**Kick-off: compact home stereo**

Our retailers want one complete stereo for people who own both CDs and cassettes and have a single sideboard to put it on. We will build a compact system with a five-disc CD changer, two cassette decks, a radio tuner and two separate speakers. Plan for 100,000 systems a year.

**Use**
- Standard 120 mm discs (IEC 60908). When the unit is opened for loading, at least two discs must be free to lift straight up. Opening takes at most 3 s. Changing from any disc to any other takes at most 6 s, before the new disc spins up.
- Standard compact cassettes (IEC 60094-7). Both decks play and wind; one also records. Tape speed is 47.6 mm/s, within 2%.
- At least 20 W a channel, on music, into 8 ohm speakers. Headphones have a 3.5 mm plug, which must silence the speakers.
- People stand things on the centre unit. Its top must carry 3 kg while discs load and play.

**Place**
- With the speakers beside the centre unit, the system is at most 900 mm wide, 430 mm high and 440 mm deep, over keys and terminals but without plugs.
- One person carries the whole system home: 20 kg at most.
- Living rooms, up to 35 °C. No fan noise.
- 230 V, 50 Hz mains. It must pass IEC 62368-1 for audio equipment.

**Money**
- Factory cost is at most €130 a system, speakers included. Tooling may be spread over three years.

Processes, suppliers and the split between made and bought parts are open. Bring a layout with the options you rejected, and say plainly which targets are calculated and which still need a test.

**Design reasoning**

## What the brief fixes

The top carries 3 kg, about 30 N, while discs load. A lid on top is therefore out, and discs must come out at the front. Five discs of 120 mm in one plane need a large circle, which sets the width of the centre unit. The height limit of 430 mm then decides how everything else stacks.

The load cases are:
- 30 N on the top cover
- a 2.9 kg transformer on the base
- belt pull and pinch-roller force on the capstans
- amplifier heat without a fan

## Options weighed

|Choice|Taken|Rejected, and why|
|---|---|---|
|Disc store|Flat carousel, 336 mm across|Five stacked trays with an elevator: less floor area, but five sliding trays to make and latch|
|CD mechanism|Rides on the tray with the carousel|Fixed in the cabinet: the tray's running play would lie between spindle and disc|
|Decks|Side by side|One above the other: another 83 mm tier makes 473 mm, over the limit|
|Reel drive|A small motor for each reel|One motor with idlers and slip clutches: more wearing parts to adjust|
|Amplifier|Two chips in a bridge per channel|One chip per channel: 14.5 V peak at best from a 29 V rail, so 14.5²/(2 × 8) = 13 W|
|Top and sides|HIPS, 2.5 mm|Steel, 1 mm: 0.36 m² weighs 2.8 kg against about 1 kg with ribs|

## Five discs in a 360 mm cabinet

The pockets are 122 mm wide at the top and lie on a radius of 105 mm. Neighbouring centres are 2 × 105 × sin 36° = 123.4 mm apart, which leaves a web of 1.4 mm. The changer takes the full width, so it goes on top. Display, controls, decks and level meter follow below it, and the transformer sits low on the chassis.

The tray runs out 160 mm. The rear edges of the two front discs then lie about 1 mm ahead of the front panel, so both lift straight up if the carousel stops true. A stroke of 150 mm would leave them caught under it.

Tray, carousel and lift each have the same drive: a small motor, a belt (7.5 to 44 mm) and gears (12 to 60 teeth), 29 to 1 in all. At 2700 rpm the tray opens in 160/(2π × 10.5) × 29.3/45 = 1.6 s.

## Getting a disc onto the spindle

The CD unit sits on a lift that hinges through 9°. A slanted cam raises it in half a turn. A pointed blade enters the carousel first and centres it; then the turntable lifts the disc 5.2 mm off its pocket floor against a magnetic clamp. The cone is 9.6 mm wide at its tip and the disc's hole is 15 mm, so it catches a disc that lies 2.7 mm off.

Spindle, carousel post and clamp bridge all locate on the tray moulding. The price is a loom of nine leads that follows the tray, gripped by a clip at each end.

## Two decks, one capstan motor

To save cost, one governed motor drives both flywheels. Its pulley has two grooves, and one flywheel is turned over to meet the second groove. At pitch diameters, 2400 rpm × 7.5/49.5 × π × 2.5 mm gives 47.6 mm/s.

A latching solenoid lifts each head slide 6 mm and holds it without current. The raised slide also bolts the door. Only the right deck has an erase head, because only that one records.

## Power without a fan

25 W into 8 Ω needs 20 V peak, which a bridge can supply from the 29 V rail. On loud music the four chips lose about 9 W each. The heat sink's 16 fins have 16 × 2 × 30 × 110 mm = 0.106 m², so at 7.5 W/m²K it runs about 45 K above the air. Vents in the chassis and back let air past it. Chassis and back are bare steel, and each has its own earth stud.

## Speakers

Each box encloses 197 × 372 × 134 mm, or 9.8 litres, with a 130 mm woofer. Two ducts let the box add bass that a sealed box of this size would lose. They are moulded into the speaker front, which saves separate tubes. A 3.3 µF capacitor brings in the tweeters at 1/(2π × 8 × 3.3 µF) = 6 kHz.

## Materials and processes at 100,000 a year

|Pieces|Material and process|What it asks of the shape|
|---|---|---|
|Front, top, sides, doors, speaker fronts|HIPS, injection moulded|Even walls, draft, cored bosses|
|Keys, tray, carousel, lift, changer and deck chassis, cassette holders|ABS, injection moulded|Ribs; windows under lips, so the core can form them|
|Gears, pulleys, cam, reels, head slides|Acetal, injection moulded|Drive gears and cam gated on a pad clear of their teeth; side jaws for grooves|
|Windows, light guide|Acrylic, injection moulded|Room for the gate's remains|
|Chassis, back, clamp bridge|Galvanised steel 1 mm, pierced and folded|Plunged collars where tapping screws bite|
|Flywheels|Zinc, die-cast, then drilled and reamed|Solid hub|
|Heat sink|Aluminium 6063, extruded and sawn|One constant section|
|Speaker boxes|MDF 9 mm, sawn, routed and glued|Mitres and rebates|
|Circuit boards|FR4, etched and populated|Supports near the keys|

The side panel is symmetric, so one tool makes both sides.

## Bought parts

We buy the CD traverse unit, eight motors, solenoids, heads, pinch-roller units, door latches, sensors, display, transformer, thermal switch, mains inlet, terminals and speaker drivers. The three changer motors are one type; the reel motors differ from them only in a shorter shaft.

## Order of assembly

1. Build the tray with its drives, lift, carousel and clamp, and fit it to the loading chassis.
2. Build the tape deck and set its motor's speed. Fit windows, keys, boards and then the deck to the front panel.
3. Put transformer, heat sink and amplifier on the steel chassis, then the front, the main board and the feet.
4. Screw on the sides. Slide the changer in from the back on the sides' ledges.
5. Add the tray fascia, back and top.
6. Glue the speaker boxes; fit baffles with drivers, fronts and grilles.

## Check against the brief

|Target|Verdict|
|---|---|
|900 × 430 × 440 mm|Met: 792 × 390 × 397 mm|
|20 kg|To be weighed; estimates lie between 14 and 17 kg|
|Two discs free to lift|About 1 mm to spare with the carousel on its station; play in the pocket takes half of that and a stop 0.5° off the rest, so the stroke must grow; to be tested|
|Opening in 3 s|1.6 s at rated motor speed, 1.9 s if the lift is up; to be timed|
|Disc change in 6 s|Worst case, four pockets on: 4 × 1.04 + 2 × 0.33 = 4.8 s, which leaves 1.2 s to brake the old disc; to be timed|
|Standard discs and cassettes; one deck records|Sizes met: pockets 121 mm, holders 101.6 mm wide for cassettes of 100.4 mm; playing, winding and recording to be tested|
|Radio tuner|Aerial terminals are wired to the main board; the tuner itself isn't in the model yet and must be added|
|47.6 mm/s within 2%|To be tested. The belt can ride 0.12 mm high in its grooves, which makes the tape up to 2.6% fast, so the motor's speed is set with a test tape, midway between the decks. If one belt rides high and the other doesn't, each deck is then 1.3% off, which leaves 0.7% for the governor's drift|
|20 W a channel on music|25 W calculated; to be tested|
|Headphones silence the speakers|The plug closes a contact in the socket, wired to the amplifier board, which must then cut off the speakers by a relay still to be drawn; to be tested|
|3 kg on top|Estimated sag is 1.5 mm at 30 N, with 5 mm free above the clamp bridge; creep in warm HIPS must still be added, and may call for thicker ribs; to be tested|
|35 °C, no fan|No fan; temperatures to be tested|
|230 V, IEC 62368-1|Transformer and inlet suit 230 V; the flame rating of the HIPS has to be settled; approval to be tested|
|€130|Not costed; quotes and tooling over 300,000 systems must be added up before release. The shared capstan motor, repeated drives, moulded-in ducts and single side-panel tool serve it|

**Trade-offs and open points**
- The heat sink is sized for music. A steady tone raises the loss to 13 W a chip, which is too much for it. It then runs 45 × 13/9 = 65 K above the air, which may not trip the chips' own thermal shutdown. A thermal switch on the heat sink, between the middle chips, therefore opens at 90 °C and drops the standby relay, which cuts off the amplifier. With air at 35 °C, loud music brings the heat sink to about 80 °C and a steady tone to 100 °C. The air in the cabinet is warmer than the room, so that loud music doesn't trip the switch in a room at 35 °C is to be tested. Only 10 K are left for that; if the cabinet's heat sum gives more, heat sink or vents must grow.
- The supply reel drags its motor without a clutch, so back tension is high and uneven. This stays open: it must be worked out, and may call for a clutch.
- The heads have no azimuth screw, and the head slides must get one. Their bias and erase currents must be confirmed on samples, as must the solenoid's forces.
- If the mains fails during play, the heads stay up and the door stays bolted until power returns.
- The doors have no dampers and open against their stops. Each is latched at one corner, so the other top corner stands about 0.7 mm proud.
- The 12 V regulator is fed from a 14 V winding. An 11 V one would leave it little in hand at the bottom of the supply ripple and, with the mains 10% low, none: 0.9 × 11 × √2 V, less 1.8 V in the rectifier, is 12.2 V even at the peak. From 14 V that peak is 16.0 V. The price is heat: at 230 V the regulator drops up to 6 V, where an 11 V winding would make it 1.8 V. Its cooling has yet to be sized.

design.py (build123d, millimetres) builds the pieces and their assembly, and ends with product, the parts list, where each made piece names the folder of its shop programs. Its other words: bodies: what moves as one, the first standing still; joins: how the copies of a body hold; joints: a tree, each at 0 in the pose drawn; stops: copies that meet at the end of a range; couples: gears, screws, belts and cables; followers: pushed along until they touch; springs: their two ends; cables: drawn only; order: each copy with the way it comes from, and how far; show: about six seconds of the product at work; bends: pressed aside as the other moves; limbs: a latch, tab or flap that bends as part of its piece; carries: the load of its use; yearly: how many are made in a year; spec: the ratings, loads, sizes and flows of such a product. Part 1 of 4:

FILE: design.py
"""Compact stereo: five-disc changer, twin cassette deck, tuner and two three-way speakers.

Pieces that face the listener are drawn with x across, y as height and z forward; FACING stands them up.
The changer, the chassis and the top are drawn where they lie.
"""
from functools import cache
from math import asin, atan, copysign, cos, degrees, dist, pi, radians, sin, sqrt, tan

from build123d import *


FACING = Rot(90, 0, 0)
CUT, KEEP = Mode.SUBTRACT, Mode.INTERSECT

# Cabinet
WIDTH, HEIGHT, FOOT_H = 360, 390, 8
HALF = WIDTH / 2
WALL, PANEL_WALL, RIB = 2.8, 2.5, 2
BACK_Y, SHEET, BEND_R = 317, 1, 1
DEPTH = BACK_Y + SHEET + PANEL_WALL
INSIDE = 174.5  # half width of what the sides are screwed to
PILOT, CLEAR, BOSS = 2.3, 3.4, 6.4  # for 2.9 tapping screws
SMALL_PILOT, SMALL_CLEAR, SMALL_BOSS = 1.7, 2.5, 5  # for 2.2 tapping screws

# Front: five bowed tiers with bevelled edges
FACE, BOW, CORNER_R = 58, 2400, 36
TIERS = FOOT_H, 104, 187, 268, 330, HEIGHT
GROOVE, BULGE, LOWER_BEVEL, UPPER_BEVEL = 11, 2.5, 9, 11
SCOOP_DEPTH, SCOOP_COVE = 7, 12
SCOOPS = [(TIERS[4], 349, 123), (TIERS[3], 289, 123), (TIERS[2], 224, 96), (TIERS[1], 123, 98)]  # foot, top, half width
GAP = 0.3
FASCIA_TOP, FASCIA_BACK = 359, 33
DOOR_W, DOOR_FOOT, DOOR_SILL = 122, 105, 101.5
DISPLAY = -75, 75, 296, 316
WINDOW_T, GATE_ROOM = 1.5, 0.6  # what is left of a gate stands up to 0.5 proud
DIAL_X, DIAL_H, DIAL_D, DISH = 136, 224, 48, 1.3
BASS, JACK, JACK_SEAT = (-101, 245), (140, 33), 49
SOURCE_H, KEY_BEVEL = 240.5, (196, 206)  # the large transport keys are bevelled at their feet
METER_BASE, METER_FACE, METER_PANE = (75, 62, 12.5, 81), (66, 55, 14, 76), (63, 54, 27, 74.5)  # half widths, foot, top
METER_FRONT, METER_EARS = 66, [(-78, 42), (78, 42)]
METER_LAMPS = [(12 * (i - 3.5), 43) for i in range(8)]
LAMP_HOLE, LAMP_PLAY = 3, 0.5  # the light guide's rods enter all eight holes, however the two mouldings shrink
GUIDE_ZS = METER_FRONT - 4.4, METER_FRONT - 2.85  # the light guide's bar lies behind the bezel's wall

# Keys hang on arms in one plane, in front of their switches
BOARD_FACE, BOARD_T, SWITCH_H = 35.9, 1.6, 5
KEY_BACK, ARM_T, ARM_W, CAP_WALL, KEY_TRAVEL = BOARD_FACE + SWITCH_H + 0.2, 1.2, 2, 1.2, 0.4
KEY_SEAT = KEY_BACK + ARM_T
DISPLAY_SCREWS = [(0, 284), *[(s * x, h) for x, h in ((140, 280), (158, 198), (108, 205), (25, 224.5)) for s in (-1, 1)]]
SWITCH_SCREWS = [(-94, 371), (-12, 363.5), (96, 371), (165, 371)]
METER_SCREWS = [(-46, 22), (46, 22)]

# Chassis and panels
BASE_Z, FLANGE_H, CHASSIS_FRONT = 12, 20, 24
FLANGE_Z = BASE_Z + 11
FRONT_SCREWS = [(x, FLANGE_Z) for x in (-162, -100, 100, 162)]
SIDE_YS = 40, DEPTH - 40
FEET = [(x, y) for x in (-146, 146) for y in (-14, 292)]
FOOT_D, PAD_T = 48, 1.5
TOP_SCREWS, TOP_RIB, TOP_RIB_YS = [(-120, 381), (120, 381)], 12, range(30, 300, 65)
TOP_LIPS, TOP_TONGUES, LAP, LAP_Z = [(-135, -20), (20, 135)], [(-170, -140), (-15, 15), (140, 170)], 3.5, HEIGHT - 1.4
BACK_FLANGE, COLLAR_H = 15, 0.8  # a collar round each tapping screw in sheet makes its thread 1.6 pitches long

# Speakers
BOX_W, BOX_D, BOX_T, REBATE = 215, 152, 9, 4.5
SPEAKER_X, SPEAKER_Y = HALF + 1 + BOX_W / 2, 10
SPEAKER_BOW, GRILLE_SEAT, GRILLE_FACE, CLOTH_T = 350, 52, 77, 0.6
GRILLE_TOP, GRILLE_SIDE, GRILLE_FOOT = (88, 360, 374), (97, 200), (93, 90, 72)  # half width, height of corner and of middle
PORT_X, PORT_H, PORT_D = 60, 42, 25
PORTS = [(-PORT_X, PORT_H), (PORT_X, PORT_H)]
PORT_MOUTH = [(15, 38), (28, 55), (55, 64), (80, 63), (89, 40), (80, 15), (55, 15), (28, 23)]
WOOFER, TWEETER, SUPER_TWEETER = (0, 175), (35, 305), (-42, 305)
WOOFER_HOLE, TWEETER_HOLE, WOOFER_PCD, TWEETER_EARS = 116, 46, 138, 68
FRONT_PEGS = [(x, h) for x in (-84, 84) for h in (128, 322)]
GRILLE_PEGS = [(x, h) for x in (-68, 68) for h in (107, 345)]
PEG_HOLE, CORD_HOLE, CORD_H, LEAD_X, CAPACITOR = 10, 5, 60, 1.1, (35, 255)

# Changer
STROKE, TRAY_HALF, TRAY_FRONT, TRAY_BACK = 160, 171, -36, 313
RAIL_Z, TRAY_Z, PLATTER_Z, BRIDGE_Z = 332, 337, 348, 360.5
TRAY_TOP, CHANGER_SCREW_Z, LEDGE_Z = TRAY_Z + RIB, RAIL_Z - 6, RAIL_Z - 28
CAROUSEL, CAROUSEL_R, POCKETS, POCKET_R = (0, 126), 168, 5, 105
DISC_D, DISC_T, DISC_HOLE = 120, 1.2, 15  # compact disc, IEC 60908
POCKET_Z, PLATTER_TOP, PLAY_Z = PLATTER_Z + 1.8, PLATTER_Z + 3.8, 355
SPINDLE = 0, CAROUSEL[1] + POCKET_R + 0.7  # it swings up through the middle of the disc's hole
CONE_R, CONE_H, CONE_LAND = 4.8, 3, 0.4  # the turntable's cone catches a disc that lies 2.7 off
RUNNER_X, RAIL_X, GUIDE_D, GUIDES = 168, 106, 8, [(-135, 290), (135, 290)]
BRIDGE_POSTS, BRIDGE_HALF, BRIDGE_H, CLAMP_HOLE = [(-146, SPINDLE[1]), (146, SPINDLE[1])], 21, 10, 28
FASCIA_SCREWS, CHANGER_SCREWS = [(-140, 349), (140, 349)], [(-120, 278), (120, 278)]
EAR_DRAFT, EAR_PASS = (LEDGE_Z - CHANGER_SCREWS[0][1]) * tan(radians(0.5)), 9  # the ears' bosses pass through the display board
CHANGER_BACK_XS, TRAY_CLIP, FIXED_CLIP, CLIP_EYE, CLIP_BORE = (-150, 150), (0, 180), (-124, 100), Vector(9, 0, 4.3), 7
SENSOR_EYE, SENSOR_RISE, MARK_R, MARK_ANGLE, CAM_MARK_R = 8, 1.5, 60, 54, 10  # each sensor looks up at holes in what it follows
TRAY_SENSOR, LIFT_SENSOR, SENSOR_LEAD = (-120, 30), (-CAM_MARK_R - SENSOR_EYE, 0), (SENSOR_EYE, 9)
CAROUSEL_SENSOR = tuple(Vector(CAROUSEL) + Vector(MARK_R, 0).rotate(Axis.Z, MARK_ANGLE) - (SENSOR_EYE, 0))[:2]

# Each of the changer's three drives: motor, belt, pulley gear, wheel, 29 to 1 in all
MOTOR_D, MOTOR_L, MOTOR_SHAFT, MOTOR_SCREW, MOTOR_TAB = 32, 19.5, 10, 8.5, 11
MOTOR_PULLEY, GEAR_PULLEY, BELT_D, GROOVES = 7.5, 44, 1.2, (4.7, 7.1)  # pitch diameters; grooves from the motor's face
MODULE, SMALL_PINION, WHEEL, BIG_MODULE, PINION, RING = 0.8, 12, 60, 1.5, 14, 112
BACKLASH, POST_D, AXLE_D, TUB_HALF = 0.25, 6, 4, 26
KNURL_BORE = 1.98  # a knurl on the 2 mm shaft bites into it
WHEEL_Z, WHEEL_TOP, PINION_TOP, POST_TOP = 6.5, 10.5, 18.5, 14  # above the tub's floor
WHEEL_GATE = 0, 6.5  # a pad beside the hub takes the gate, clear of teeth and running faces
GEAR_X = MODULE * (SMALL_PINION + WHEEL) / 2
MOTOR_X = GEAR_X + 47
PINION_R = BIG_MODULE * PINION / 2
RING_MESH = Vector(CAROUSEL) + Vector(BIG_MODULE * RING / 2 + PINION_R, 0).rotate(Axis.Z, 12 * 360 / RING)
TRAY_DRIVE = Location((137.5, 18, TRAY_Z - PINION_TOP - 1), (0, 0, 90))
CAROUSEL_DRIVE = Location((RING_MESH.X, RING_MESH.Y, PLATTER_Z - PINION_TOP - 1), (0, 0, 90))
LIFT_DRIVE = Location((-RING_MESH.X, 262, 311), (0, 0, -90))
DRIVES = TRAY_DRIVE, CAROUSEL_DRIVE, LIFT_DRIVE

# Lift that carries the CD mechanism, drawn raised
LIFT_PIVOT, LIFT_ANGLE, LIFT_HALF, LIFT_YS, PIN_D = Vector(0, 306, TRAY_TOP - 2.2), 9, 40, (208, 308), 4
LIFT_DEPTH, LIFT_WINDOW, LIFT_BAYS = 12, 21, 6
LOWERED = Pos(LIFT_PIVOT) * Rot(LIFT_ANGLE, 0, 0) * Pos(-LIFT_PIVOT)
CAM_R, NOSE_R = 15, 2
NOSE = LIFT_DRIVE.position.X + CAM_R, LIFT_DRIVE.position.Y, LIFT_PIVOT.Z - 4
INDEX_ANGLE, INDEX_R, INDEX_W, INDEX_TOP = 90 + 180 / POCKETS, 120, 9, BRIDGE_Z - 0.7  # a pointed blade locks the carousel before the cone meets the disc
INDEX = Vector(CAROUSEL) + Vector(INDEX_R, 0).rotate(Axis.Z, INDEX_ANGLE)
CUSHIONS, CUSHION_H = [(x, y) for x in (-30, 30) for y in (222, 292)], 6
PIVOT_SCREWS = [(-51.5, LIFT_PIVOT.Y), (51.5, LIFT_PIVOT.Y)]
HOOK_X, HOOK_Z, HOOK_HOLE, MAST_FRONT = 1.25 - LIFT_HALF, BRIDGE_Z + 6.5, 2, 302
LIFT_HOOKS = Vector(HOOK_X, SPINDLE[1] + BRIDGE_HALF, HOOK_Z), (LOWERED * Pos(HOOK_X, MAST_FRONT - 0.35, HOOK_Z)).position
LIFT_SPRING = 0.5, 5.5, 40, 29  # wire, outside, coils, free length: with the lift's weight it parts turntable and clamp with 2 N against the magnet's 1 N

# Cassette decks; places on one deck are taken from its middle
DECK_X, DECK_FACE, DECK_HALF, DECK_HS = DOOR_W / 2, 25, 138, (46, 188)
DECKS, PILLAR_XS = (-DECK_X, DECK_X), (-DOOR_W, 0, DOOR_W)
DECK_SCREWS = [(x, h) for x in (-130, 130) for h in (64, 128, 170)]
CASSETTE_W, CASSETTE_TALL, CASSETTE_T, CASSETTE_BULGE = 100.4, 63.8, 8.6, 12  # compact cassette, IEC 60094-7
CASSETTE_H, CASSETTE_Z = 118, 35  # it stands tape edge down
HUBS, CAPSTAN = [(-21.25, CASSETTE_H + 35.3), (21.25, CASSETTE_H + 35.3)], (24, CASSETTE_H + 5.5)
LOCATORS, WINDOWS = [(-14, CASSETTE_H + 9.6), (14, CASSETTE_H + 9.6)], [(0, 15), (-14, 5), (14, 5), (-24, 13), (24, 13)]  # in the tape edge: middle, width
CASSETTE_BACK, CASSETTE_FACE, CASSETTE_TOP = CASSETTE_Z - CASSETTE_T / 2, CASSETTE_Z + CASSETTE_T / 2, CASSETTE_H + CASSETTE_TALL
REEL_MODULE, REEL_PINION, REEL_WHEEL, REEL_BACKLASH, REEL_SHAFT = 0.5, 12, 70, 0.15, 6.5  # 110 g cm to wind; pulses make it 45 in play
REEL_Z, REEL_SEAT, REEL_MARK_R, STUD_L = DECK_FACE + 0.5, 9.5, 13.5, 14
REEL_DRIVES = [(x + copysign(REEL_MODULE * (REEL_PINION + REEL_WHEEL) / 2, x), h) for x, h in HUBS]
REEL_SENSOR, REEL_SENSOR_Z = (HUBS[1][0], HUBS[1][1] + REEL_MARK_R + SENSOR_EYE), DECK_FACE - 5.8  # stops the deck when the take-up reel stands
CASSETTE_PADS = [(-40, 128), (40, 128), (-REEL_SENSOR[0], REEL_SENSOR[1]), REEL_SENSOR]
FEELER_H, FEELER_Z, FEELER_ANGLE, FEELER_EAR = CASSETTE_TOP + 2.9, 2.5, 12, (6.5, -2.2)
FEELERS = [(x, FEELER_H) for x in (*DECKS, DECK_X - 42)]  # one for each cassette, and one for the tab that allows recording
FEELER_SCREWS = [(x + FEELER_EAR[0], h + FEELER_EAR[1]) for x, h in FEELERS]
CAPSTAN_D, CAPSTAN_L, FLYWHEEL_D, ROLLER_D = 2.5, 44, 49.5, 13  # 2400 rpm at the motor gives 47.6 mm/s
CAPSTAN_MOTOR, CUP_Z = (CAPSTAN[0], 74), 3
WEB_T, WEB_Z = 1.5, 7  # webs behind the chassis keep the capstans square against their belts and rollers
FLYWHEEL_Z = CUP_Z - sum(GROOVES) / 2
CAPSTAN_Z, CLIP_Z, CLIP_GROOVE = FLYWHEEL_Z - 3.3, DECK_FACE + 0.1, 1.9
HINGE_H, HINGE_Z, DOOR_ANGLE = 86, 36, 26  # low enough for the cassette to swing straight off the capstan
HOLDER_HALF, HOLDER_TOP, HOLDER_Z, HOLDER_BACK, LEAF_Z = 53, 172, 41.3, 27, 44.5
BRACE_T, BRACE_R, BRACE_Z, BRACE_HALF, BRACE_HS = 1.5, 0.4, 50, 35.3, (CASSETTE_H + 8.5, HOLDER_TOP - 2)  # the latch holds one corner: crossed ribs keep the holder from twisting
LIP_GAP = 1  # the holder's lips stay off the seated cassette
LEAF_T, LEAF_W, LEAF_R, LEAF_FOOT, LEAF_TIP, LEAF_BENDS, LEAF_FREE = 0.25, 6, 1.5, (-4, 6.5), 3, (20, -45), 4  # two leaves press the cassette on its pads with about 0.6 N each
DOOR_SEAT, DOOR_SCREW_Z = LEAF_Z + LEAF_T, LEAF_Z - 1.7
NECK = [(92, HOLDER_Z + 1), (99, 34.5), (104, 34.5), (109, HOLDER_Z + 1)]  # the holder's arms pass behind the sill
LUG_HS, LUG_Z, PIVOT_CAP = (112, 118), 30.5, HINGE_Z + PIN_D / 2 + 0.1
STOP_Z = HINGE_Z + (LUG_HS[1] - HINGE_H) * sin(radians(DOOR_ANGLE)) + (LUG_Z - HINGE_Z) * cos(radians(DOOR_ANGLE))
DOOR_SCREWS, LATCH, LATCH_Z, LATCH_EAR, LATCH_ANGLE = [(-40, 164), (40, 164)], (-HOLDER_HALF - 2.25, 178), 30, -7, 20
TRIGGER_R, TRIGGER_D = 5.4, 1.6  # the shut door has room to go 1.1 degrees further in, which trips the latch; the cassette stays on its pads and the leaves yield
COIL_X, DOOR_SPRING, PINCH_SPRING = 47, (0.6, 2.3, 4, -30, -65, 50), (0.8, 2.8, 4, 25, -2, 38)  # wire, radius, turns, angles of the legs, preload
HEAD_STROKE, SLIDE_Z, SLIDE_HS, SLIDE_XS, TAIL_HALF, TAIL_H, SLIDE_EAR = 6, DECK_FACE + 0.05, (95.5, 114), (-44, 30), 8, 74, (3, 8)
SLIDE_EARS = [(x, s, h) for xs, h in ((SLIDE_XS, SLIDE_HS[1] - SLIDE_EAR[1]), ((-TAIL_HALF, TAIL_HALF), TAIL_H)) for x, s in zip(xs, (-1, 1))]  # edge, side, foot
PLAY_HEAD, ERASE_HEAD, HEAD_EAR, HEAD_SEAT = (0, 108.5), (-CAPSTAN[0], 108.5), -7.6, 30
ARM_PIVOT, ROLLER, ROLLER_L, ARM_ZS = (10.5, 105), (23.7, 111.1), 7, (30.2, 39.8)  # the roller meets the capstan 1.3 before the slide's end, with 2.5 N
BOLT, KEEPER_ZS = (-42, 105.7), (30, 32)  # raised, the slide bolts the door
SOLENOID, SOLENOID_Z, PLUNGER_Z, PLUNGER_HALF = (CAPSTAN[0], 80), DECK_FACE + 1.5, 7.9, 25  # it pushes in line with the roller
PLUNGER_FOOT, PLUNGER_TIP = [SOLENOID[1] - HEAD_STROKE + s * PLUNGER_HALF for s in (-1, 1)]
PUSH_LUG = 14, 28, PLUNGER_TIP, PLUNGER_TIP + 2.5
SOLENOID_SCREWS = [(SOLENOID[0], SOLENOID[1] + s * 7.5) for s in (-1, 1)]
SLIDE_PEGS, LOOP_ZS, PEG_D, SLIDE_SPRING = [(0, 62), (0, 90)], (DECK_FACE + 3.4, SOLENOID_Z + PLUNGER_Z), 2.4, (0.4, 4, 34, 20)
SLIDE_HOOKS = [Vector(x, h + s * (PEG_D / 2 + 0.5), z) for (x, h), z, s in zip(SLIDE_PEGS, LOOP_ZS, (1, -1))]  # the slanted spring holds the slide flat on the chassis
SLIDE_SPRING_L = round(dist(*SLIDE_HOOKS), 1)

# Electrics
# In standby a relay cuts off the amplifier and the display goes dark; the transformer stays on for the clock
BASE_TOP, STANDOFF_D, STANDOFF_H = BASE_Z + SHEET, 4.2, 8
BOARD_Z = BASE_Z + STANDOFF_H
MAIN_BOARD, AMP_BOARD = (-150, 90, 45, 170), (-40, 160, 180, 271)
DISPLAY_BOARD, SWITCH_BOARD, METER_BOARD = (-163, 163, 192, 323), (-100, 170, 360, 385), (-51, 51, 16, 48)
MAIN_SCREWS = [(x, y) for x in (-144, -30, 84) for y in (51, 164)]
AMP_SCREWS = [(x, y) for x in (-34, 154) for y in (186, 265)] + [(60, 186), (60, 265)]
SINK_X, SINK_Y, SINK_W, SINK_D, SINK_H, SINK_BASE, FINS = 60, 272, 160, 36, 110, 6, 16
SINK_SCREWS, CHIP_XS, CHIP_Z = [(SINK_X - 60, SINK_Y + SINK_BASE / 2), (SINK_X + 60, SINK_Y + SINK_BASE / 2)], [SINK_X + x for x in (-52.5, -21, 21, 52.5)], BOARD_Z + 19
THERMAL_X = SINK_X - 10  # a thermal switch between the middle chips drops the standby relay; it stands clear of a board screw
TRANSFORMER = -115, 245
TRANSFORMER_SCREWS = [(TRANSFORMER[0] + x, TRANSFORMER[1] + y) for x in (-40, 40) for y in (-32, 32)]
INLET, INLET_CUT, TERMINALS = (-140, 130), (27.5, 32), [(30, 160), (125, 160)]  # IEC 60320 C14; speakers, aerials
BASE_EARTH, BACK_EARTH, STUD_D = (-45, 298), (-95, 120), 4  # chassis and back are bare steel, so each is earthed
TERMINAL_SCREWS = [(x + s * 30, h) for x, h in TERMINALS for s in (-1, 1)]
CHASSIS_NOTCH, BACK_XS, VENT_W, VENT_L = 3, (-160, -45, 160), 4, 30
BASE_HOLES = [(MAIN_SCREWS + AMP_SCREWS, STANDOFF_D), (SINK_SCREWS, CLEAR), (TRANSFORMER_SCREWS, 4.5), ([BASE_EARTH], STUD_D)]
BASE_VENTS = [(SINK_X + 10 * i, SINK_Y + 22) for i in range(-6, 7)]
BACK_SCREWS = [(x, FLANGE_Z) for x in BACK_XS] + [(x, CHANGER_SCREW_Z) for x in CHANGER_BACK_XS]
BACK_HOLES = [(BACK_SCREWS, CLEAR), ([BACK_EARTH], STUD_D)]
BACK_WINDOWS = [(x - w, x + w, h - v, h + v) for (x, h), w, v in [(INLET, INLET_CUT[0] / 2, INLET_CUT[1] / 2), *[(at, 22, 4) for at in TERMINALS]]]
BACK_VENTS = [(SINK_X + 12 * i, h) for i in range(-6, 7) for h in (60, 100, 210, 250)]
DISPLAY_PINS, REMOTE_EYE = (0, DISPLAY[2] - 1), (DISPLAY[1] - 8, 306)
DISPLAY_LEADS, CHIP_ROWS = 7, (4.5, 8.2)  # TO-220-5: two rows of staggered leads, from the back of the tab
XH, VH = 2.5, 3.96  # pitches of JST plugs for 3 A and for 10 A
PLUGS = {  # middle, number of pins and pitch of each board's sockets
    "Main board": {"transformer": (-125, 162, 2, XH), "changer": (-55, 162, 6, XH), "sensors": (-8, 162, 5, XH), "disc": (20, 162, 7, XH), "amplifier": (55, 162, 4, XH),
                   "aerial": (78, 135, 4, XH), "decks": (-90, 54, 14, XH), "display": (0, 54, 13, XH), "heads": (55, 54, 8, XH)},
    "Amplifier board": {"transformer": (-28, 205, 2, VH), "main": (85, 187, 4, XH), "phones": (125, 187, 5, XH), "speakers": (148, 215, 4, VH)},
    "Display board": {"main": (30, 270, 13, XH), "switches": (-100, 275, 2, XH), "meter": (85, 270, 6, XH), "decks": (75, 247, 7, XH)},
    "Switch board": {"display": (-72, 378, 2, XH)},
    "Meter board": {"display": (0, 36.5, 6, XH)},
}


def rect(x0, x1, y0, y1, r=0):
    return polygon([(x0, y0), (x1, y0), (x1, y1), (x0, y1)], r)


def polygon(corners, r=0):
    with BuildSketch() as sketch:
        Polygon(*corners, align=None)
        if r:
            fillet(sketch.vertices(), r)
    return sketch.sketch


def trapezoid(foot_half, top_half, foot, top, r=0):
    return polygon([(-foot_half, foot), (foot_half, foot), (top_half, top), (-top_half, top)], r)


def strip(a, b, width):
    across = (b - a).normalized().cross(Vector(0, 0, width / 2))
    return polygon([a + across, b + across, b - across, a - across])


def disc(d, x=0, y=0):
    with BuildSketch() as sketch:
        with Locations((x, y)):
            Circle(d / 2)
    return sketch.sketch

def grown(shape, by):
    with BuildSketch() as sketch:
        add(shape)
        if by:
            offset(amount=by, kind=Kind.INTERSECTION)
    return sketch.sketch


def prism(shape, start, end, draft=0, mode=Mode.ADD):
    """Extrudes the shape from z = start to z = end; it narrows on the way by the draft."""
    way = Vector(0, 0, end - start)
    solid = Solid.extrude(Pos(0, 0, start) * shape.face(), way)
    if draft:
        walls = [face for face in solid.faces() if abs(face.normal_at().Z) < 0.5]
        solid = solid.draft(walls, Plane((0, 0, start), z_dir=way), draft)
    add(solid, mode=mode)


def posts(places, d, start, end, draft=0, mode=Mode.ADD):
    with Locations(*places):
        prism(disc(d), start, end, draft, mode)


def holes(places, d, start, end):
    posts(places, d, start, end, mode=CUT)

def turned(profile, mode=Mode.ADD):
    """Revolves (radius, z) corners about z."""
    add(Solid.revolve(Plane.XZ * polygon(profile).face(), 360, Axis.Z), mode=mode)


def bowed(profile, radius):
    """Sweeps a (height, forward) profile across the front on a bow."""
    axis, reach = Axis((0, 0, -radius), (0, 1, 0)), 11400 / radius
    with BuildPart() as body:
        revolve((Plane.YZ * profile).rotate(axis, -reach), axis, 2 * reach)
    return body.part


@cache
def tiers(sunk=0):
    """All that lies behind the five tiers' faces, moved back by sunk."""
    if sunk:
        return Pos(0, 0, -sunk) * tiers()
    root, edge = FACE - GROOVE, FACE - BULGE
    with BuildSketch() as profile:
        with BuildLine():
            for low, high in zip(TIERS, TIERS[1:]):
                Line((low, root), (low + LOWER_BEVEL, edge))
                Bezier((low + LOWER_BEVEL, edge), ((low + high) / 2, FACE + BULGE), (high - UPPER_BEVEL, edge))
                Line((high - UPPER_BEVEL, edge), (high, root))
            Polyline((HEIGHT, root), (HEIGHT, -20), (FOOT_H, -20), (FOOT_H, root))
        make_face()
    return bowed(profile.sketch, BOW)


def scoop(foot, top, half, wider):
    floor, out = FACE - SCOOP_DEPTH, FACE + 2
    with BuildSketch() as cove:
        with BuildLine():
            Bezier((top - SCOOP_COVE, floor), (top - 3, floor), (top + 2, out))
            Polyline((top + 2, out), (foot + 1, out), (foot + 1, floor), (top - SCOOP_COVE, floor))
        make_face()
    with BuildPart() as hollow:
        add(Pos(0, 0, -wider) * bowed(cove.sketch, BOW))
        prism(trapezoid(half + 7 + wider, half + 1 + wider, foot - 2, top + 4), out + 1, 35, 10, KEEP)
    return hollow.part


@cache
def front_body(wall=0):
    """The front as a solid; with a wall, the room inside it."""
    with BuildPart() as body:
        prism(rect(wall - HALF, HALF - wall, FOOT_H + wall, HEIGHT - wall), 0, FACE + 6 - wall, 1)
        fillet(body.faces().sort_by(Axis.Z)[-1].edges().filter_by(Axis.Y), CORNER_R - wall)
        add(tiers(wall), mode=KEEP)
        add([scoop(*sizes, wall) for sizes in SCOOPS], mode=CUT)
    return body.part


@cache
def front_skin():
    with BuildPart() as skin:
        add(front_body())
        add(front_body(WALL), mode=CUT)
    return skin.part


def behind_face(shape, start, sunk, draft=0):
    """A prism from start forward that ends sunk behind the tiers' faces."""
    with BuildPart() as body:
        prism(shape, start, FACE + 14, draft)
        add(tiers(sunk), mode=KEEP)
    return body.part


def recess(shape, depth):
    with BuildPart() as hollow:
        prism(shape, KEY_SEAT, FACE + 2)
        add(tiers(depth), mode=CUT)
    add(hollow.part, mode=CUT)


def bosses(body, seats):
    """Screw bosses that stand on the inside of a face: (places, z of their ends, outside, pilot)."""
    with BuildPart() as pillars:
        for places, end, d, pilot in seats:
            posts(places, d + 1, FACE + 12, end, 1)
        add(body, mode=KEEP)
        for places, end, d, pilot in seats:
            posts(places, pilot + 0.05, end, end + 25, 0.5, CUT)
    add(pillars.part)


def round_key(x, h, d, proud, anchor):
    """A key is its outline, how far it stands proud, the anchors of its arms and the places of its switches."""
    away = (d - CAP_WALL) / 2 if d < 10 else 0  # a small key presses with its rim
    return disc(d, x, h), proud, [anchor], [(x, h - away if anchor[1] >= h else h + away)]


def long_key(x, h, w, high, r, proud, bar):
    return rect(x - w / 2, x + w / 2, h - high / 2, h + high / 2, r), proud, [(x, bar)], [(x, h)]


def dial_key(region, anchor, switch):
    with BuildSketch() as key:
        Circle(DIAL_D / 2 - 4)
        add(polygon(region), mode=KEEP)
        if switch[1] > 0:
            Circle(14, mode=CUT)
        fillet(key.vertices(), 2)
    there = Vector(-DIAL_X, DIAL_H)
    return Pos(there) * key.sketch, 1, [tuple(there + anchor)[:2]], [tuple(there + switch)[:2]]


def transport_key(corners, s):
    corners = [(s * x, h) for x, h in corners][::s]
    x = sum(x for x, _ in corners) / 4
    return polygon(corners, 2), 0, [(x, 231)], [(x, 209)]


KEY_SETS = {  # keys, bars, screws
    "Disc keys": ([*[long_key(28.5 * i, 369.5, 25, 5, 2.4, 1, 383) for i in range(-2, 3)],
                   round_key(107, 370, 8, 1, (107, 383)), long_key(140.5, 370, 37, 7, 2, 1, 383)],
                  [(-85, 158, 381.5, 385), (-85, -79, 368, 385), (81, 87, 368, 385)], [(-82, 371), (84, 371)]),
    "Power keys": ([round_key(-149, 293, 14, 1, (-149, 316)), *[round_key(x, 299, 8, 1, (x, 316)) for x in (-121, -102, -89)]],
                   [(-152, -86, 313, 319)], [(-136, 316), (-96, 316)]),
    "Timer keys": ([round_key(106, 305.5, 8, 1, (106, 290)), *[long_key(x, 305.5, 17.5, 7, 2, 1, 290) for x in (129, 148.5)]],
                   [(103, 160, 287, 293)], [(135, 290), (156, 290)]),
    "Tone keys": ([dial_key([(0, 2), (16, 30), (-16, 30)], (0, 32), (0, 17)),
                   dial_key([(-1.2, 0), (-18.2, 30), (-30, 30), (-30, -5), (-1.2, -5)], (-16, 32), (-19, 4)),
                   dial_key([(1.2, 0), (1.2, -5), (30, -5), (30, 30), (18.2, 30)], (16, 32), (19, 4)),
                   dial_key([(-30, -7.5), (-30, -30), (30, -30), (30, -7.5)], (-30, -13), (0, -13)),
                   round_key(*BASS, 6, 1, (-84, BASS[1]))],
                  [(-168, -82, 253, 259), (-168, -164, 208, 259), (-86, -82, 242, 259)], [(-144, 256), (-98, 256)]),
    "Source keys": ([long_key(31 * (i - 1.5), SOURCE_H, 28, 9, 2, 0.5, 256) for i in range(4)],
                    [(-50, 50, 253, 259)], [(-31, 256), (31, 256)]),
    "Transport keys": ([*[transport_key(corners, s) for s in (-1, 1) for corners in
                          ([(1, 197), (19, 197), (27, 219), (1, 219)], [(21.2, 197), (46, 197), (46, 219), (29.2, 219)])],
                        *[round_key(x, 213, 8, -4.5, (x, 231)) for x in (-83, -63)],
                        *[round_key(x, 200, 8, -5, (bar, 200)) for x, bar in ((-83, -101), (-63, -50))],
                        *[round_key(x, 208.5, 8, -5, (x, 231)) for x in (63, 83)]],
                       [(-103, 86, 229, 233), (-103, -99, 198, 233), (-52, -48, 198, 233), (-58, -52, 227, 233), (71, 77, 227, 233)], [(-55, 230), (74, 230)]),
    "Volume key": ([(disc(DIAL_D - 8, DIAL_X, DIAL_H), 2, [(DIAL_X + s * 30, DIAL_H) for s in (-1, 1)], [(DIAL_X, DIAL_H + s * 14) for s in (-1, 1)])],
                   [(DIAL_X + s * 30 - 3, DIAL_X + s * 30 + 3, DIAL_H - 4, DIAL_H + 29) for s in (-1, 1)] + [(DIAL_X - 33, DIAL_X + 33, DIAL_H + 23, DIAL_H + 29)],
                   [(DIAL_X + s * 30, DIAL_H) for s in (-1, 1)]),
}
SURROUND_KEY = ([(rect(-16.5, 16.5, 17, 24, 2), METER_FRONT + 3.5 - FACE, [(0, 35)], [(0, 20.5)])],
                [(-38, -30, 17, 38), (30, 38, 17, 38), (-38, 38, 32, 38)], [(-34, 20.5), (34, 20.5)])


def foot_slots():
    with BuildPart() as slots:
        for x, y in FEET[::2]:
            prism(rect(x - 6.5, x + 6.5, 0, BASE_Z + 2), 0, 7 - y, 1)
    return slots.part


def make_front_panel():
    with BuildPart() as front:
        add(front_skin())
        prism(rect(-200, 200, TIERS[4] - GAP, FASCIA_TOP + 2 * GAP), FACE + 2, FASCIA_BACK, 0.5, CUT)
        prism(rect(-DOOR_W, DOOR_W, DOOR_SILL, TIERS[2] + GAP), 30, FACE + 2, mode=CUT)
        prism(grown(trapezoid(*METER_BASE, 8), 0.1), KEY_BACK, FACE + 2, mode=CUT)
        recess(rect(*DISPLAY, 1), WINDOW_T)
        prism(grown(rect(*DISPLAY), -2), KEY_SEAT, FACE, mode=CUT)
        recess(rect(-69, 69, SOURCE_H - 6.5, SOURCE_H + 6.5, 1.5), DISH)
        for shape in disc(DIAL_D, -DIAL_X, DIAL_H), disc(DIAL_D, DIAL_X, DIAL_H), disc(11, *BASS):
            recess(shape, DISH)
        with BuildSketch(mode=Mode.PRIVATE) as dome:  # the fixed middle of the tone keys
            Circle(12.2)
            add(rect(-20, 20, -20, -5.7), mode=CUT)
        with BuildPart():
            add(behind_face(Pos(-DIAL_X, DIAL_H) * dome.sketch, KEY_SEAT, -1))
            add(tiers(WALL - 1), mode=CUT)
        with BuildPart(mode=CUT):
            for keys, _, _ in KEY_SETS.values():
                for shape, *_ in keys:
                    prism(grown(shape, GAP), KEY_BACK, FACE + 4)
        add(behind_face(disc(19, *JACK), JACK_SEAT, WALL / 2))
        holes([JACK], 16, JACK_SEAT + 2, FACE)
        holes([JACK], 6.2, JACK_SEAT, FACE)
        bosses(front_body(WALL / 2), [
            ([at for _, _, screws in KEY_SETS.values() for at in screws] + METER_EARS, KEY_SEAT, SMALL_BOSS, SMALL_PILOT),
            (DISPLAY_SCREWS + SWITCH_SCREWS, BOARD_FACE, BOSS, PILOT),
            (DECK_SCREWS, DECK_FACE, BOSS, PILOT), (FRONT_SCREWS, CHASSIS_FRONT, BOSS, PILOT), (CHANGER_SCREWS, CHASSIS_FRONT - EAR_DRAFT, BOSS, PILOT)])
        add(foot_slots(), mode=CUT)
        for lip in TOP_LIPS:  # the top cover lies on these
            prism(rect(*lip, HEIGHT - WALL, LAP_Z), 0, -LAP, 0.5)
    return front.part


def make_keys(keys, bars, screws, clear=SMALL_CLEAR, bevel=None):
    with BuildPart() as part:
        with BuildSketch(Plane.XY.offset(KEY_BACK)):  # bars and springy arms
            for bar in bars:
                add(rect(*bar))
            for shape, _, anchors, _ in keys:
                width = max(ARM_W, shape.bounding_box().size.X / 5) if len(anchors) == 1 else ARM_W
                for anchor in anchors:
                    add(strip(Vector(anchor), shape.face().center(), width))
            with Locations(*screws):
                Circle(clear / 2, mode=CUT)
        extrude(amount=ARM_T)
        add([behind_face(shape, KEY_BACK, -proud, 1) for shape, proud, _, _ in keys])
        if bevel:
            add(bevel, mode=CUT)
        for shape, proud, _, switches in keys:  # cored from behind, with a rib over the switch
            box, x = shape.bounding_box(), switches[0][0]
            with BuildPart(mode=CUT):
                add(behind_face(grown(shape, -CAP_WALL), KEY_BACK, 1.5 - proud, 1))
                if bevel:
                    add(Pos(0, 0, -1.6) * bevel, mode=CUT)
                if box.size.X > 12:
                    prism(rect(x - 0.8, x + 0.8, box.min.Y, box.max.Y), FACE + 12, KEY_BACK, 0.5, CUT)
    return part.part


def make_disc_keys():
    return make_keys(*KEY_SETS["Disc keys"])


def make_power_keys():
    return make_keys(*KEY_SETS["Power keys"])


def make_timer_keys():
    return make_keys(*KEY_SETS["Timer keys"])


def make_tone_keys():
    return make_keys(*KEY_SETS["Tone keys"])


def make_source_keys():
    return make_keys(*KEY_SETS["Source keys"])


def make_transport_keys():
    low, high = KEY_BEVEL
    return make_keys(*KEY_SETS["Transport keys"], bevel=bowed(polygon([(low, FACE - 5.5), (high, FACE - 0.5), (high, FACE + 2), (low, FACE + 2)]), BOW))


def make_surround_key():
    return make_keys(*SURROUND_KEY, CLEAR)


def make_volume_key():
    with BuildPart() as key:
        add(make_keys(*KEY_SETS["Volume key"]))
        pips = [rect(x - 0.9, x + 0.9, h - 1.5, h + 1.5, 0.8) for x in (-3.2, 0, 3.2) for h in (-15, 15)]
        with BuildPart():  # raised pips for the finger
            for pip in *pips, rect(-17, -9, -1, 1, 0.9), rect(9, 17, -1, 1, 0.9):
                add(behind_face(Pos(DIAL_X, DIAL_H) * pip, KEY_SEAT, -2.7))
            add(tiers(-1.5), mode=CUT)
    return key.part


def make_display_window():
    left, right, low, high = DISPLAY
    with BuildPart() as window:
        add(behind_face(rect(left + GATE_ROOM, right - GATE_ROOM, low + 0.25, high - 0.25, 0.75), KEY_SEAT, 0))
        add(tiers(WINDOW_T - 0.05), mode=CUT)
    return window.part


@cache
def bezel_body(wall=0, base=KEY_BACK):
    with BuildPart() as body:
        prism(grown(trapezoid(*METER_BASE, 8), -wall), base, FACE - 1 - wall / 2, 0.5)
        shoulder = body.faces().sort_by(Axis.Z)[-1]
        loft([shoulder, Pos(0, 0, METER_FRONT - 1.4 * wall) * grown(trapezoid(*METER_FACE, 5), -wall * 0.7).face()], ruled=True)
    return body.part


def make_meter_bezel():
    with BuildPart() as bezel:
        add(bezel_body())
        with Locations(*METER_EARS):
            prism(rect(-9, 9, -4, 4, 3), KEY_BACK, KEY_SEAT)
        holes(METER_EARS, SMALL_CLEAR, KEY_BACK, KEY_SEAT)
        add(bezel_body(RIB), mode=CUT)
        prism(trapezoid(*METER_PANE, 4), METER_FRONT - WINDOW_T, METER_FRONT, mode=CUT)
        with BuildPart(mode=CUT):  # a seam runs round it under the pane
            prism(rect(-HALF, HALF, METER_PANE[2] - 0.5, METER_PANE[2] + 0.5), FACE, METER_FRONT)
            add(bezel_body(0.5), mode=CUT)
        holes(METER_LAMPS, LAMP_HOLE, FACE, METER_FRONT)  # the lamps shine through here
        prism(grown(SURROUND_KEY[0][0][0], GAP), FACE, METER_FRONT, mode=CUT)
        bosses(bezel_body(1, BOARD_FACE), [(SURROUND_KEY[2], KEY_SEAT, BOSS, PILOT), (METER_SCREWS, BOARD_FACE, BOSS, PILOT)])
    return bezel.part


def make_meter_window():
    with BuildPart() as window:
        prism(grown(trapezoid(*METER_PANE, 4), -0.1), METER_FRONT - WINDOW_T + 0.05, METER_FRONT)
        prism(rect(-HALF, HALF, 0, METER_PANE[2] + GATE_ROOM), FACE, METER_FRONT, mode=CUT)  # its gated foot stands off, in line with the seam
    return window.part


def make_light_guide():
    """A rod carries each lamp's light to a matt end behind the pane."""
    (back, front), (_, h) = GUIDE_ZS, METER_LAMPS[0]
    with BuildPart() as guide:
        prism(rect(METER_LAMPS[0][0] - 3, METER_LAMPS[-1][0] + 3, h - 2.5, h + 2.5, 1), back, front)
        posts(METER_LAMPS, 3.6, back, BOARD_FACE + 6.5, 0.8)
        posts(METER_LAMPS, LAMP_HOLE - LAMP_PLAY, front, METER_FRONT - WINDOW_T - 0.1)
    return guide.part


def make_tray_fascia():
    with BuildPart() as fascia:
        add(front_skin())
        prism(rect(-200, 200, TIERS[4] + GAP, FASCIA_TOP), FASCIA_BACK + GAP, FACE + 2, 0.5, KEEP)
        bosses(front_body(WALL / 2), [(FASCIA_SCREWS, -TRAY_FRONT, BOSS, PILOT)])
    return fascia.part


def make_door(s):
    with BuildPart() as door:
        add(front_skin())
        prism(rect(s * GAP, s * (DOOR_W - GAP), DOOR_FOOT, TIERS[2] - GAP), 30, FACE + 2, mode=KEEP)
        bosses(front_body(WALL / 2), [([(x + s * DECK_X, h) for x, h in DOOR_SCREWS], DOOR_SEAT, SMALL_BOSS, SMALL_PILOT)])
    return door.part


def make_left_door():
    return make_door(-1)


def make_right_door():
    return make_door(1)


def wells(places, face, seat, floor, clear=CLEAR):
    """Cups that sink screw heads from a wall's face to their seat."""
    inward = 1 if floor > face else -1
    posts(places, 11.5, face + inward, floor, 3)
    posts(places, 7.5, face, seat, 3, CUT)
    holes(places, clear, seat, floor)


def make_top_cover():
    under, inner = HEIGHT - PANEL_WALL, HALF - PANEL_WALL - 0.2
    with BuildPart() as top:
        prism(rect(-HALF, HALF, 0.2, DEPTH), under, HEIGHT, 1)
        prism(rect(-inner, inner, DEPTH - PANEL_WALL, DEPTH), under, TOP_SCREWS[0][1] - 5, 0.5)  # rear skirt
        for x in -inner + 1, -60, 60, inner - 1:  # ribs
            prism(rect(x - 0.85, x + 0.85, 6, BACK_Y - BACK_FLANGE - 6), under, under - TOP_RIB, 0.5)
        for y in TOP_RIB_YS:
            prism(rect(1 - inner, inner - 1, y - 0.85, y + 0.85), under, under - TOP_RIB, 0.5)
        for left, right in TOP_LIPS:  # rebates lie on the front's lips
            prism(rect(left - 1, right + 1, -1, LAP + 0.5), under, LAP_Z, mode=CUT)
        for tongue in TOP_TONGUES:  # tongues go under the front's rim
            prism(rect(*tongue, 0.2, 3.5), under, under - 2.6)
            prism(rect(*tongue, -5, 3.5), under - 0.6, under - 2.6)
        with Locations(*[Location((x, DEPTH, z), (90, 0, 0)) for x, z in TOP_SCREWS]):
            Cylinder(CLEAR / 2, 4 * PANEL_WALL, mode=CUT)
    return top.part


def make_side_panel():
    """Symmetric, so that it serves both sides; it lies on its inner face."""
    half, top, stand = DEPTH / 2, HEIGHT - PANEL_WALL, HALF - PANEL_WALL - INSIDE
    end, ribs_top = half - BACK_FLANGE - 5, top - TOP_RIB - 1
    with BuildPart() as side:
        prism(rect(0.2 - half, half - 0.2, FOOT_H, top), 0, PANEL_WALL, 1)
        with BuildSketch():  # ribs
            for x in -end, -60, 60, end:
                add(rect(x - 0.75, x + 0.75, FOOT_H + 2, ribs_top))
            for h in FOOT_H + 2.75, 130, 250, ribs_top - 0.75:
                add(rect(-end, end, h - 0.75, h + 0.75))
        extrude(amount=0.3 - stand)
        prism(rect(-end, end, LEDGE_Z - 1.7, LEDGE_Z), 0, -8, 0.5)  # the changer slides in on this ledge
        wells([(y - half, z) for y in SIDE_YS for z in (FLANGE_Z, CHANGER_SCREW_Z)], PANEL_WALL, PANEL_WALL - stand, -stand)
    return side.part


def channel(half, high):
    """The section of a sheet bent to a U, with its outer floor on y = 0."""
    with BuildSketch() as section:
        add(rect(-half, half, 0, 2 * high, BEND_R + SHEET))
        add(rect(SHEET - half, half - SHEET, SHEET, 2 * high, BEND_R), mode=CUT)
        add(rect(-half, half, 0, high), mode=KEEP)
    return section.sketch


def collars(places):
    """Plunged holes for tapping screws; each place lies on the sheet's inner face."""
    with Locations(*places):
        prism(disc(PILOT + SHEET), 0, COLLAR_H)
        prism(disc(PILOT), -SHEET, COLLAR_H, mode=CUT)


def make_chassis():
    half, middle, notch = (BACK_Y + CHASSIS_FRONT) / 2, (BACK_Y - CHASSIS_FRONT) / 2, CHASSIS_NOTCH
    with BuildPart() as chassis:
        extrude(Plane.XZ.offset(-middle) * Pos(0, BASE_Z) * channel(INSIDE, FLANGE_H), half - notch, both=True)
        extrude(Plane.YZ * Pos(middle, BASE_Z) * channel(half, FLANGE_H), INSIDE - notch, both=True)
        for places, d in BASE_HOLES:
            holes(places, d, BASE_Z, BASE_Z + SHEET)
        with Locations(*BASE_VENTS):
            prism(rect(-2, 2, -12, 12, 1.9), BASE_Z, BASE_Z + SHEET, mode=CUT)
        with Locations(*[Location((x, -CHASSIS_FRONT, z), (90, 0, 0)) for x, z in FRONT_SCREWS]):
            Cylinder(CLEAR / 2, 4 * SHEET, mode=CUT)
        collars([*[Pos(x, y, BASE_TOP) for x, y in FEET], *[Pos(x, BACK_Y - SHEET, FLANGE_Z) * FACING for x in BACK_XS],
                 *[Location((s * (INSIDE - SHEET), y, FLANGE_Z), (0, -90 * s, 0)) for s in (-1, 1) for y in SIDE_YS]])
    return chassis.part


def make_back_board():
    """Drawn as seen from the front, with its inner face on z = 0; its folded edges stiffen it at the mains inlet."""
    with BuildPart() as back:
        extrude(Plane.XZ.offset(-BASE_Z) * Pos(0, -SHEET) * channel(HALF - PANEL_WALL - 0.2, BACK_FLANGE), HEIGHT - PANEL_WALL - 0.2 - BASE_Z, dir=(0, 1, 0))
        with BuildSketch():
            for places, d in BACK_HOLES:
                with Locations(*places):
                    Circle(d / 2)
            for window in BACK_WINDOWS:
                add(rect(*window, 1))
            with Locations(*BACK_VENTS):
                SlotOverall(VENT_L, VENT_W, rotation=90)
        extrude(amount=-SHEET, mode=CUT)
        collars(TOP_SCREWS + TERMINAL_SCREWS)
    return back.part


def make_foot():
    r, floor, rim = FOOT_D / 2, PAD_T + RIB, FOOT_H - 0.2
    with BuildPart() as foot:
        turned([(3.6, PAD_T), (r - 1.5, PAD_T), (r - 0.1, floor), (r, rim), (r - RIB, rim), (r - RIB - 0.6, floor), (5.6, floor),
                (5.4, BASE_Z), (CLEAR / 2, BASE_Z), (CLEAR / 2, BASE_Z - RIB), (3.4, BASE_Z - RIB)])
    return foot.part


def make_foot_pad():
    return make_ring(10, FOOT_D - 4, PAD_T)


def gear(module, teeth, backlash=BACKLASH):
    """Involute teeth of 20 degrees, the first one on +x."""
    pitch = module * teeth / 2
    base, root, tip = pitch * cos(radians(20)), pitch - 1.2 * module, pitch + 0.9 * module

    def flank(r, tooth, side):
        roll = sqrt(max(r * r / base**2 - 1, 0))
        half = pi / 2 / teeth - backlash / 4 / pitch + tan(radians(20)) - radians(20) - roll + atan(roll)
        return Vector(r, 0).rotate(Axis.Z, 360 * tooth / teeth + side * degrees(half))

    start, edges = max(base, root), []
    for i in range(teeth):
        for side in -1, 1:
            edges.append(Edge.make_three_point_arc(*[flank(r, i, side) for r in (start, pitch, tip)]))
            if root < base:
                edges.append(Edge.make_line(flank(root, i, side), flank(start, i, side)))
        edges += [Edge.make_line(flank(tip, i, -1), flank(tip, i, 1)), Edge.make_line(flank(root, i, 1), flank(root, i + 1, -1))]
    return Face(Wire(edges))


def groove(pitch_d, z):
    r = pitch_d / 2
    turned([(r - 0.8, z - 0.25), (r + 1, z - 1.05), (r + 2, z - 1.05), (r + 2, z + 1.05), (r + 1, z + 1.05), (r - 0.8, z + 0.25)], CUT)

def make_motor_pulley():
    with BuildPart() as pulley:
        prism(disc(MOTOR_PULLEY + 1.2), GROOVES[0] - 1.8, GROOVES[1] + 1.8)
        for z in GROOVES:
            groove(MOTOR_PULLEY, z)
        holes([(0, 0)], KNURL_BORE, 0, MOTOR_SHAFT)
    return pulley.part


def bore(top, post=POST_D):
    prism(disc(post + 0.25), 0, top, 0.5, CUT)


def make_pulley_gear():
    with BuildPart() as wheel:
        prism(disc(GEAR_PULLEY + 1.6), 0.8, 4.6)
        groove(GEAR_PULLEY, GROOVES[0] - RIB)
        turned([(4, 0), (GEAR_PULLEY / 2 - 2.5, 0), (GEAR_PULLEY / 2 - 2.7, 2.8), (4.2, 2.8)], CUT)
        prism(Rot(0, 0, 180 / SMALL_PINION) * gear(MODULE, SMALL_PINION), 4.6, WHEEL_TOP + 0.5)
        bore(WHEEL_TOP + 0.5, AXLE_D)
    return wheel.part


def big_wheel():
    prism(gear(MODULE, WHEEL), WHEEL_Z, WHEEL_TOP)
    turned([(5.5, WHEEL_Z), (20.5, WHEEL_Z), (20.3, WHEEL_Z + 2.2), (5.7, WHEEL_Z + 2.2)], CUT)
    posts([WHEEL_GATE], 2.6, WHEEL_Z + 2.2, WHEEL_Z, 1)


def make_drive_gear():
    with BuildPart() as wheel:
        big_wheel()
        prism(gear(BIG_MODULE, PINION), WHEEL_TOP, PINION_TOP)
        bore(PINION_TOP)
        prism(disc(13), PINION_TOP, WHEEL_TOP, 0.5, CUT)
        posts([(0, 0)], 9.4, WHEEL_TOP, POST_TOP - 0.2)
        bore(POST_TOP)
    return wheel.part


def make_lift_cam():
    """A wheel with a slanted crown: half a turn raises the lift's nose."""
    low = (LOWERED * Pos(NOSE)).position.Z
    slant = atan((NOSE[2] - low) / 2 / CAM_R)
    middle = (NOSE[2] + low) / 2 - NOSE_R / cos(slant) - LIFT_DRIVE.position.Z
    with BuildPart() as cam:
        turned([(CAM_R - 1.7, WHEEL_TOP), (CAM_R + 1.2, WHEEL_TOP), (CAM_R + 1, 26), (CAM_R - 1.5, 26)])
        split(bisect_by=Plane.XY.offset(middle).rotated((-degrees(slant), 0, 0)), keep=Keep.BOTTOM)
        with BuildPart():
            big_wheel()
        posts([(0, 0)], 9.4, WHEEL_TOP, POST_TOP - 0.2)
        bore(POST_TOP)
        for s, d in (-1, 3), (1, 4):  # mark down and up for the sensor
            holes([(s * CAM_MARK_R, 0)], d, WHEEL_Z, WHEEL_TOP)
    return cam.part


def tub(drive, wall=0):
    """The room of one drive; with a wall, the cup round it."""
    half = TUB_HALF + wall
    with BuildPart() as room:
        top = (RAIL_Z if drive is TRAY_DRIVE else TRAY_TOP) - drive.position.Z
        prism(rect(-half, MOTOR_X + 15 + wall, -half, half, 10 + wall), top, -wall, 1)
    return drive * room.part


def sink_drive(drive):
    """Sinks a tub into the floor, with the posts of two gears and the motor's holes."""
    add(tub(drive, RIB))
    add(tub(drive), mode=CUT)
    with Locations(drive):
        for x, d, shoulder, top in (0, POST_D, WHEEL_Z, POST_TOP), (GEAR_X, AXLE_D, 0.8, WHEEL_TOP + 0.5):
            posts([(x, 0)], d + 3, 0, shoulder - 0.05, 1)
            posts([(x, 0)], d, 0, top, 0.5)
        posts([(0, 0)], PILOT, POST_TOP, 0, 0.5, CUT)
        motor_holes((MOTOR_X, 0), 0, -RIB)


def motor_screws(at):
    return [(at[0], at[1] + s * MOTOR_SCREW) for s in (-1, 1)]


def motor_holes(at, start, end):
    holes([at], 6.2, start, end)
    holes(motor_screws(at), 2.3, start, end)


def hanging_bosses(places, top):
    posts(places, BOSS, top - 1, top - 8, 1)
    posts(places, PILOT, top, top - 8, 0.5, CUT)


def make_loading_chassis():
    under, front = RAIL_Z - RIB, -CHASSIS_FRONT
    with BuildPart() as chassis:
        prism(rect(-INSIDE, INSIDE, front, BACK_Y, 2), LEDGE_Z, RAIL_Z, 0.5)
        prism(grown(rect(-INSIDE, INSIDE, front, BACK_Y), -RIB), LEDGE_Z, under, 0.5, CUT)
        for s in -1, 1:
            prism(rect(s * (RAIL_X - 1.1), s * (RAIL_X + 1.1), front + 1, BACK_Y - 1), under, under - 24, 0.5)  # beams under the inner runners
            prism(rect(RUNNER_X + s * 1.2, RUNNER_X + s * 3.2, front + 1, BACK_Y - 4), RAIL_Z, RAIL_Z + 3)  # only the runner beside the rack is guided
        prism(rect(-104, 104, front + 12, TRAY_BACK + 1, 3), under, RAIL_Z, mode=CUT)
        with Locations(*GUIDES):  # the slots' ends stop the tray
            prism(rect(-GUIDE_D / 2 - 0.5, GUIDE_D / 2 + 0.5, -STROKE - GUIDE_D / 2, GUIDE_D / 2, 3), under, RAIL_Z, mode=CUT)
        sink_drive(TRAY_DRIVE)
        with Locations(TRAY_SENSOR):
            hanging_bosses([(0, 0)], RAIL_Z)
            holes([SENSOR_LEAD], 4, under, RAIL_Z)
        for at, way in CHANGER_PILOTS:
            with Locations(Location((at.X, at.Y), (0, 0, Vector(1, 0).get_signed_angle(way, Vector(0, 0, 1))))):
                prism(rect(-10, -1, -3, 3), under, CHANGER_SCREW_Z - 3, 1)
            with Locations(Plane(at, z_dir=way)):
                Cylinder(PILOT / 2, 20, mode=CUT)
        hanging_bosses([FIXED_CLIP], RAIL_Z)
        for x, z in CHANGER_SCREWS:  # ears take the screws below the skirt, where a driver reaches them from the back
            prism(rect(x - 10, x + 10, front, front + RIB), LEDGE_Z, z - 6, 0.5)
            for s in -1, 1:
                prism(rect(x + s * 6.4, x + s * 8.6, front + 0.7, front + 10), under, z - 4, 0.5)
        with Locations(*[Location((x, front, z), (90, 0, 0)) for x, z in CHANGER_SCREWS]):
            Cylinder(CLEAR / 2, 3 * RIB, mode=CUT)
    return chassis.part


CHANGER_PILOTS = [*[(Vector(s * INSIDE, y, CHANGER_SCREW_Z), Vector(s, 0)) for s in (-1, 1) for y in SIDE_YS],
                  *[(Vector(x, BACK_Y, CHANGER_SCREW_Z), Vector(0, 1)) for x in CHANGER_BACK_XS]]


def lift_well(wall=0):
    """The room in which the lift swings; with a wall, the rim round it."""
    half = LIFT_HALF + 1.5 + wall
    with BuildPart() as room:
        prism(rect(-half, half, LIFT_YS[0] - 3 - wall, TRAY_BACK - RIB + wall, 1 + wall), TRAY_TOP, TRAY_Z - 15, 0.5)
        if not wall:
            for y in NOSE[1], INDEX.Y:  # slots for the lift's arms
                prism(rect(-50, -half + 1, y - 4, y + 6), TRAY_TOP, TRAY_Z - 17.5, 1)
            prism(rect(-48, 48, LIFT_PIVOT.Y - PIN_D / 2 - 0.15, LIFT_PIVOT.Y + PIN_D / 2 + 0.15), TRAY_TOP, LIFT_PIVOT.Z - PIN_D / 2 - 0.05, 0.5)
    return room.part


def rack():
    pitch, (x, y, _) = pi * BIG_MODULE, TRAY_DRIVE.position + Vector(PINION_R, 0)
    flanks = [(up, side * (pitch / 4 - BACKLASH / 4 + up * tan(radians(20))))
              for up, side in ((1.2 * BIG_MODULE, -1), (-0.9 * BIG_MODULE, -1), (-0.9 * BIG_MODULE, 1), (1.2 * BIG_MODULE, 1))]
    teeth = [(x + up, y + i * pitch + along) for i in range(-2, round(STROKE / pitch) + 3) for up, along in flanks]
    return polygon([*teeth, (x + 3.3, teeth[-1][1] + 1), (x + 3.3, teeth[0][1] - 1)])
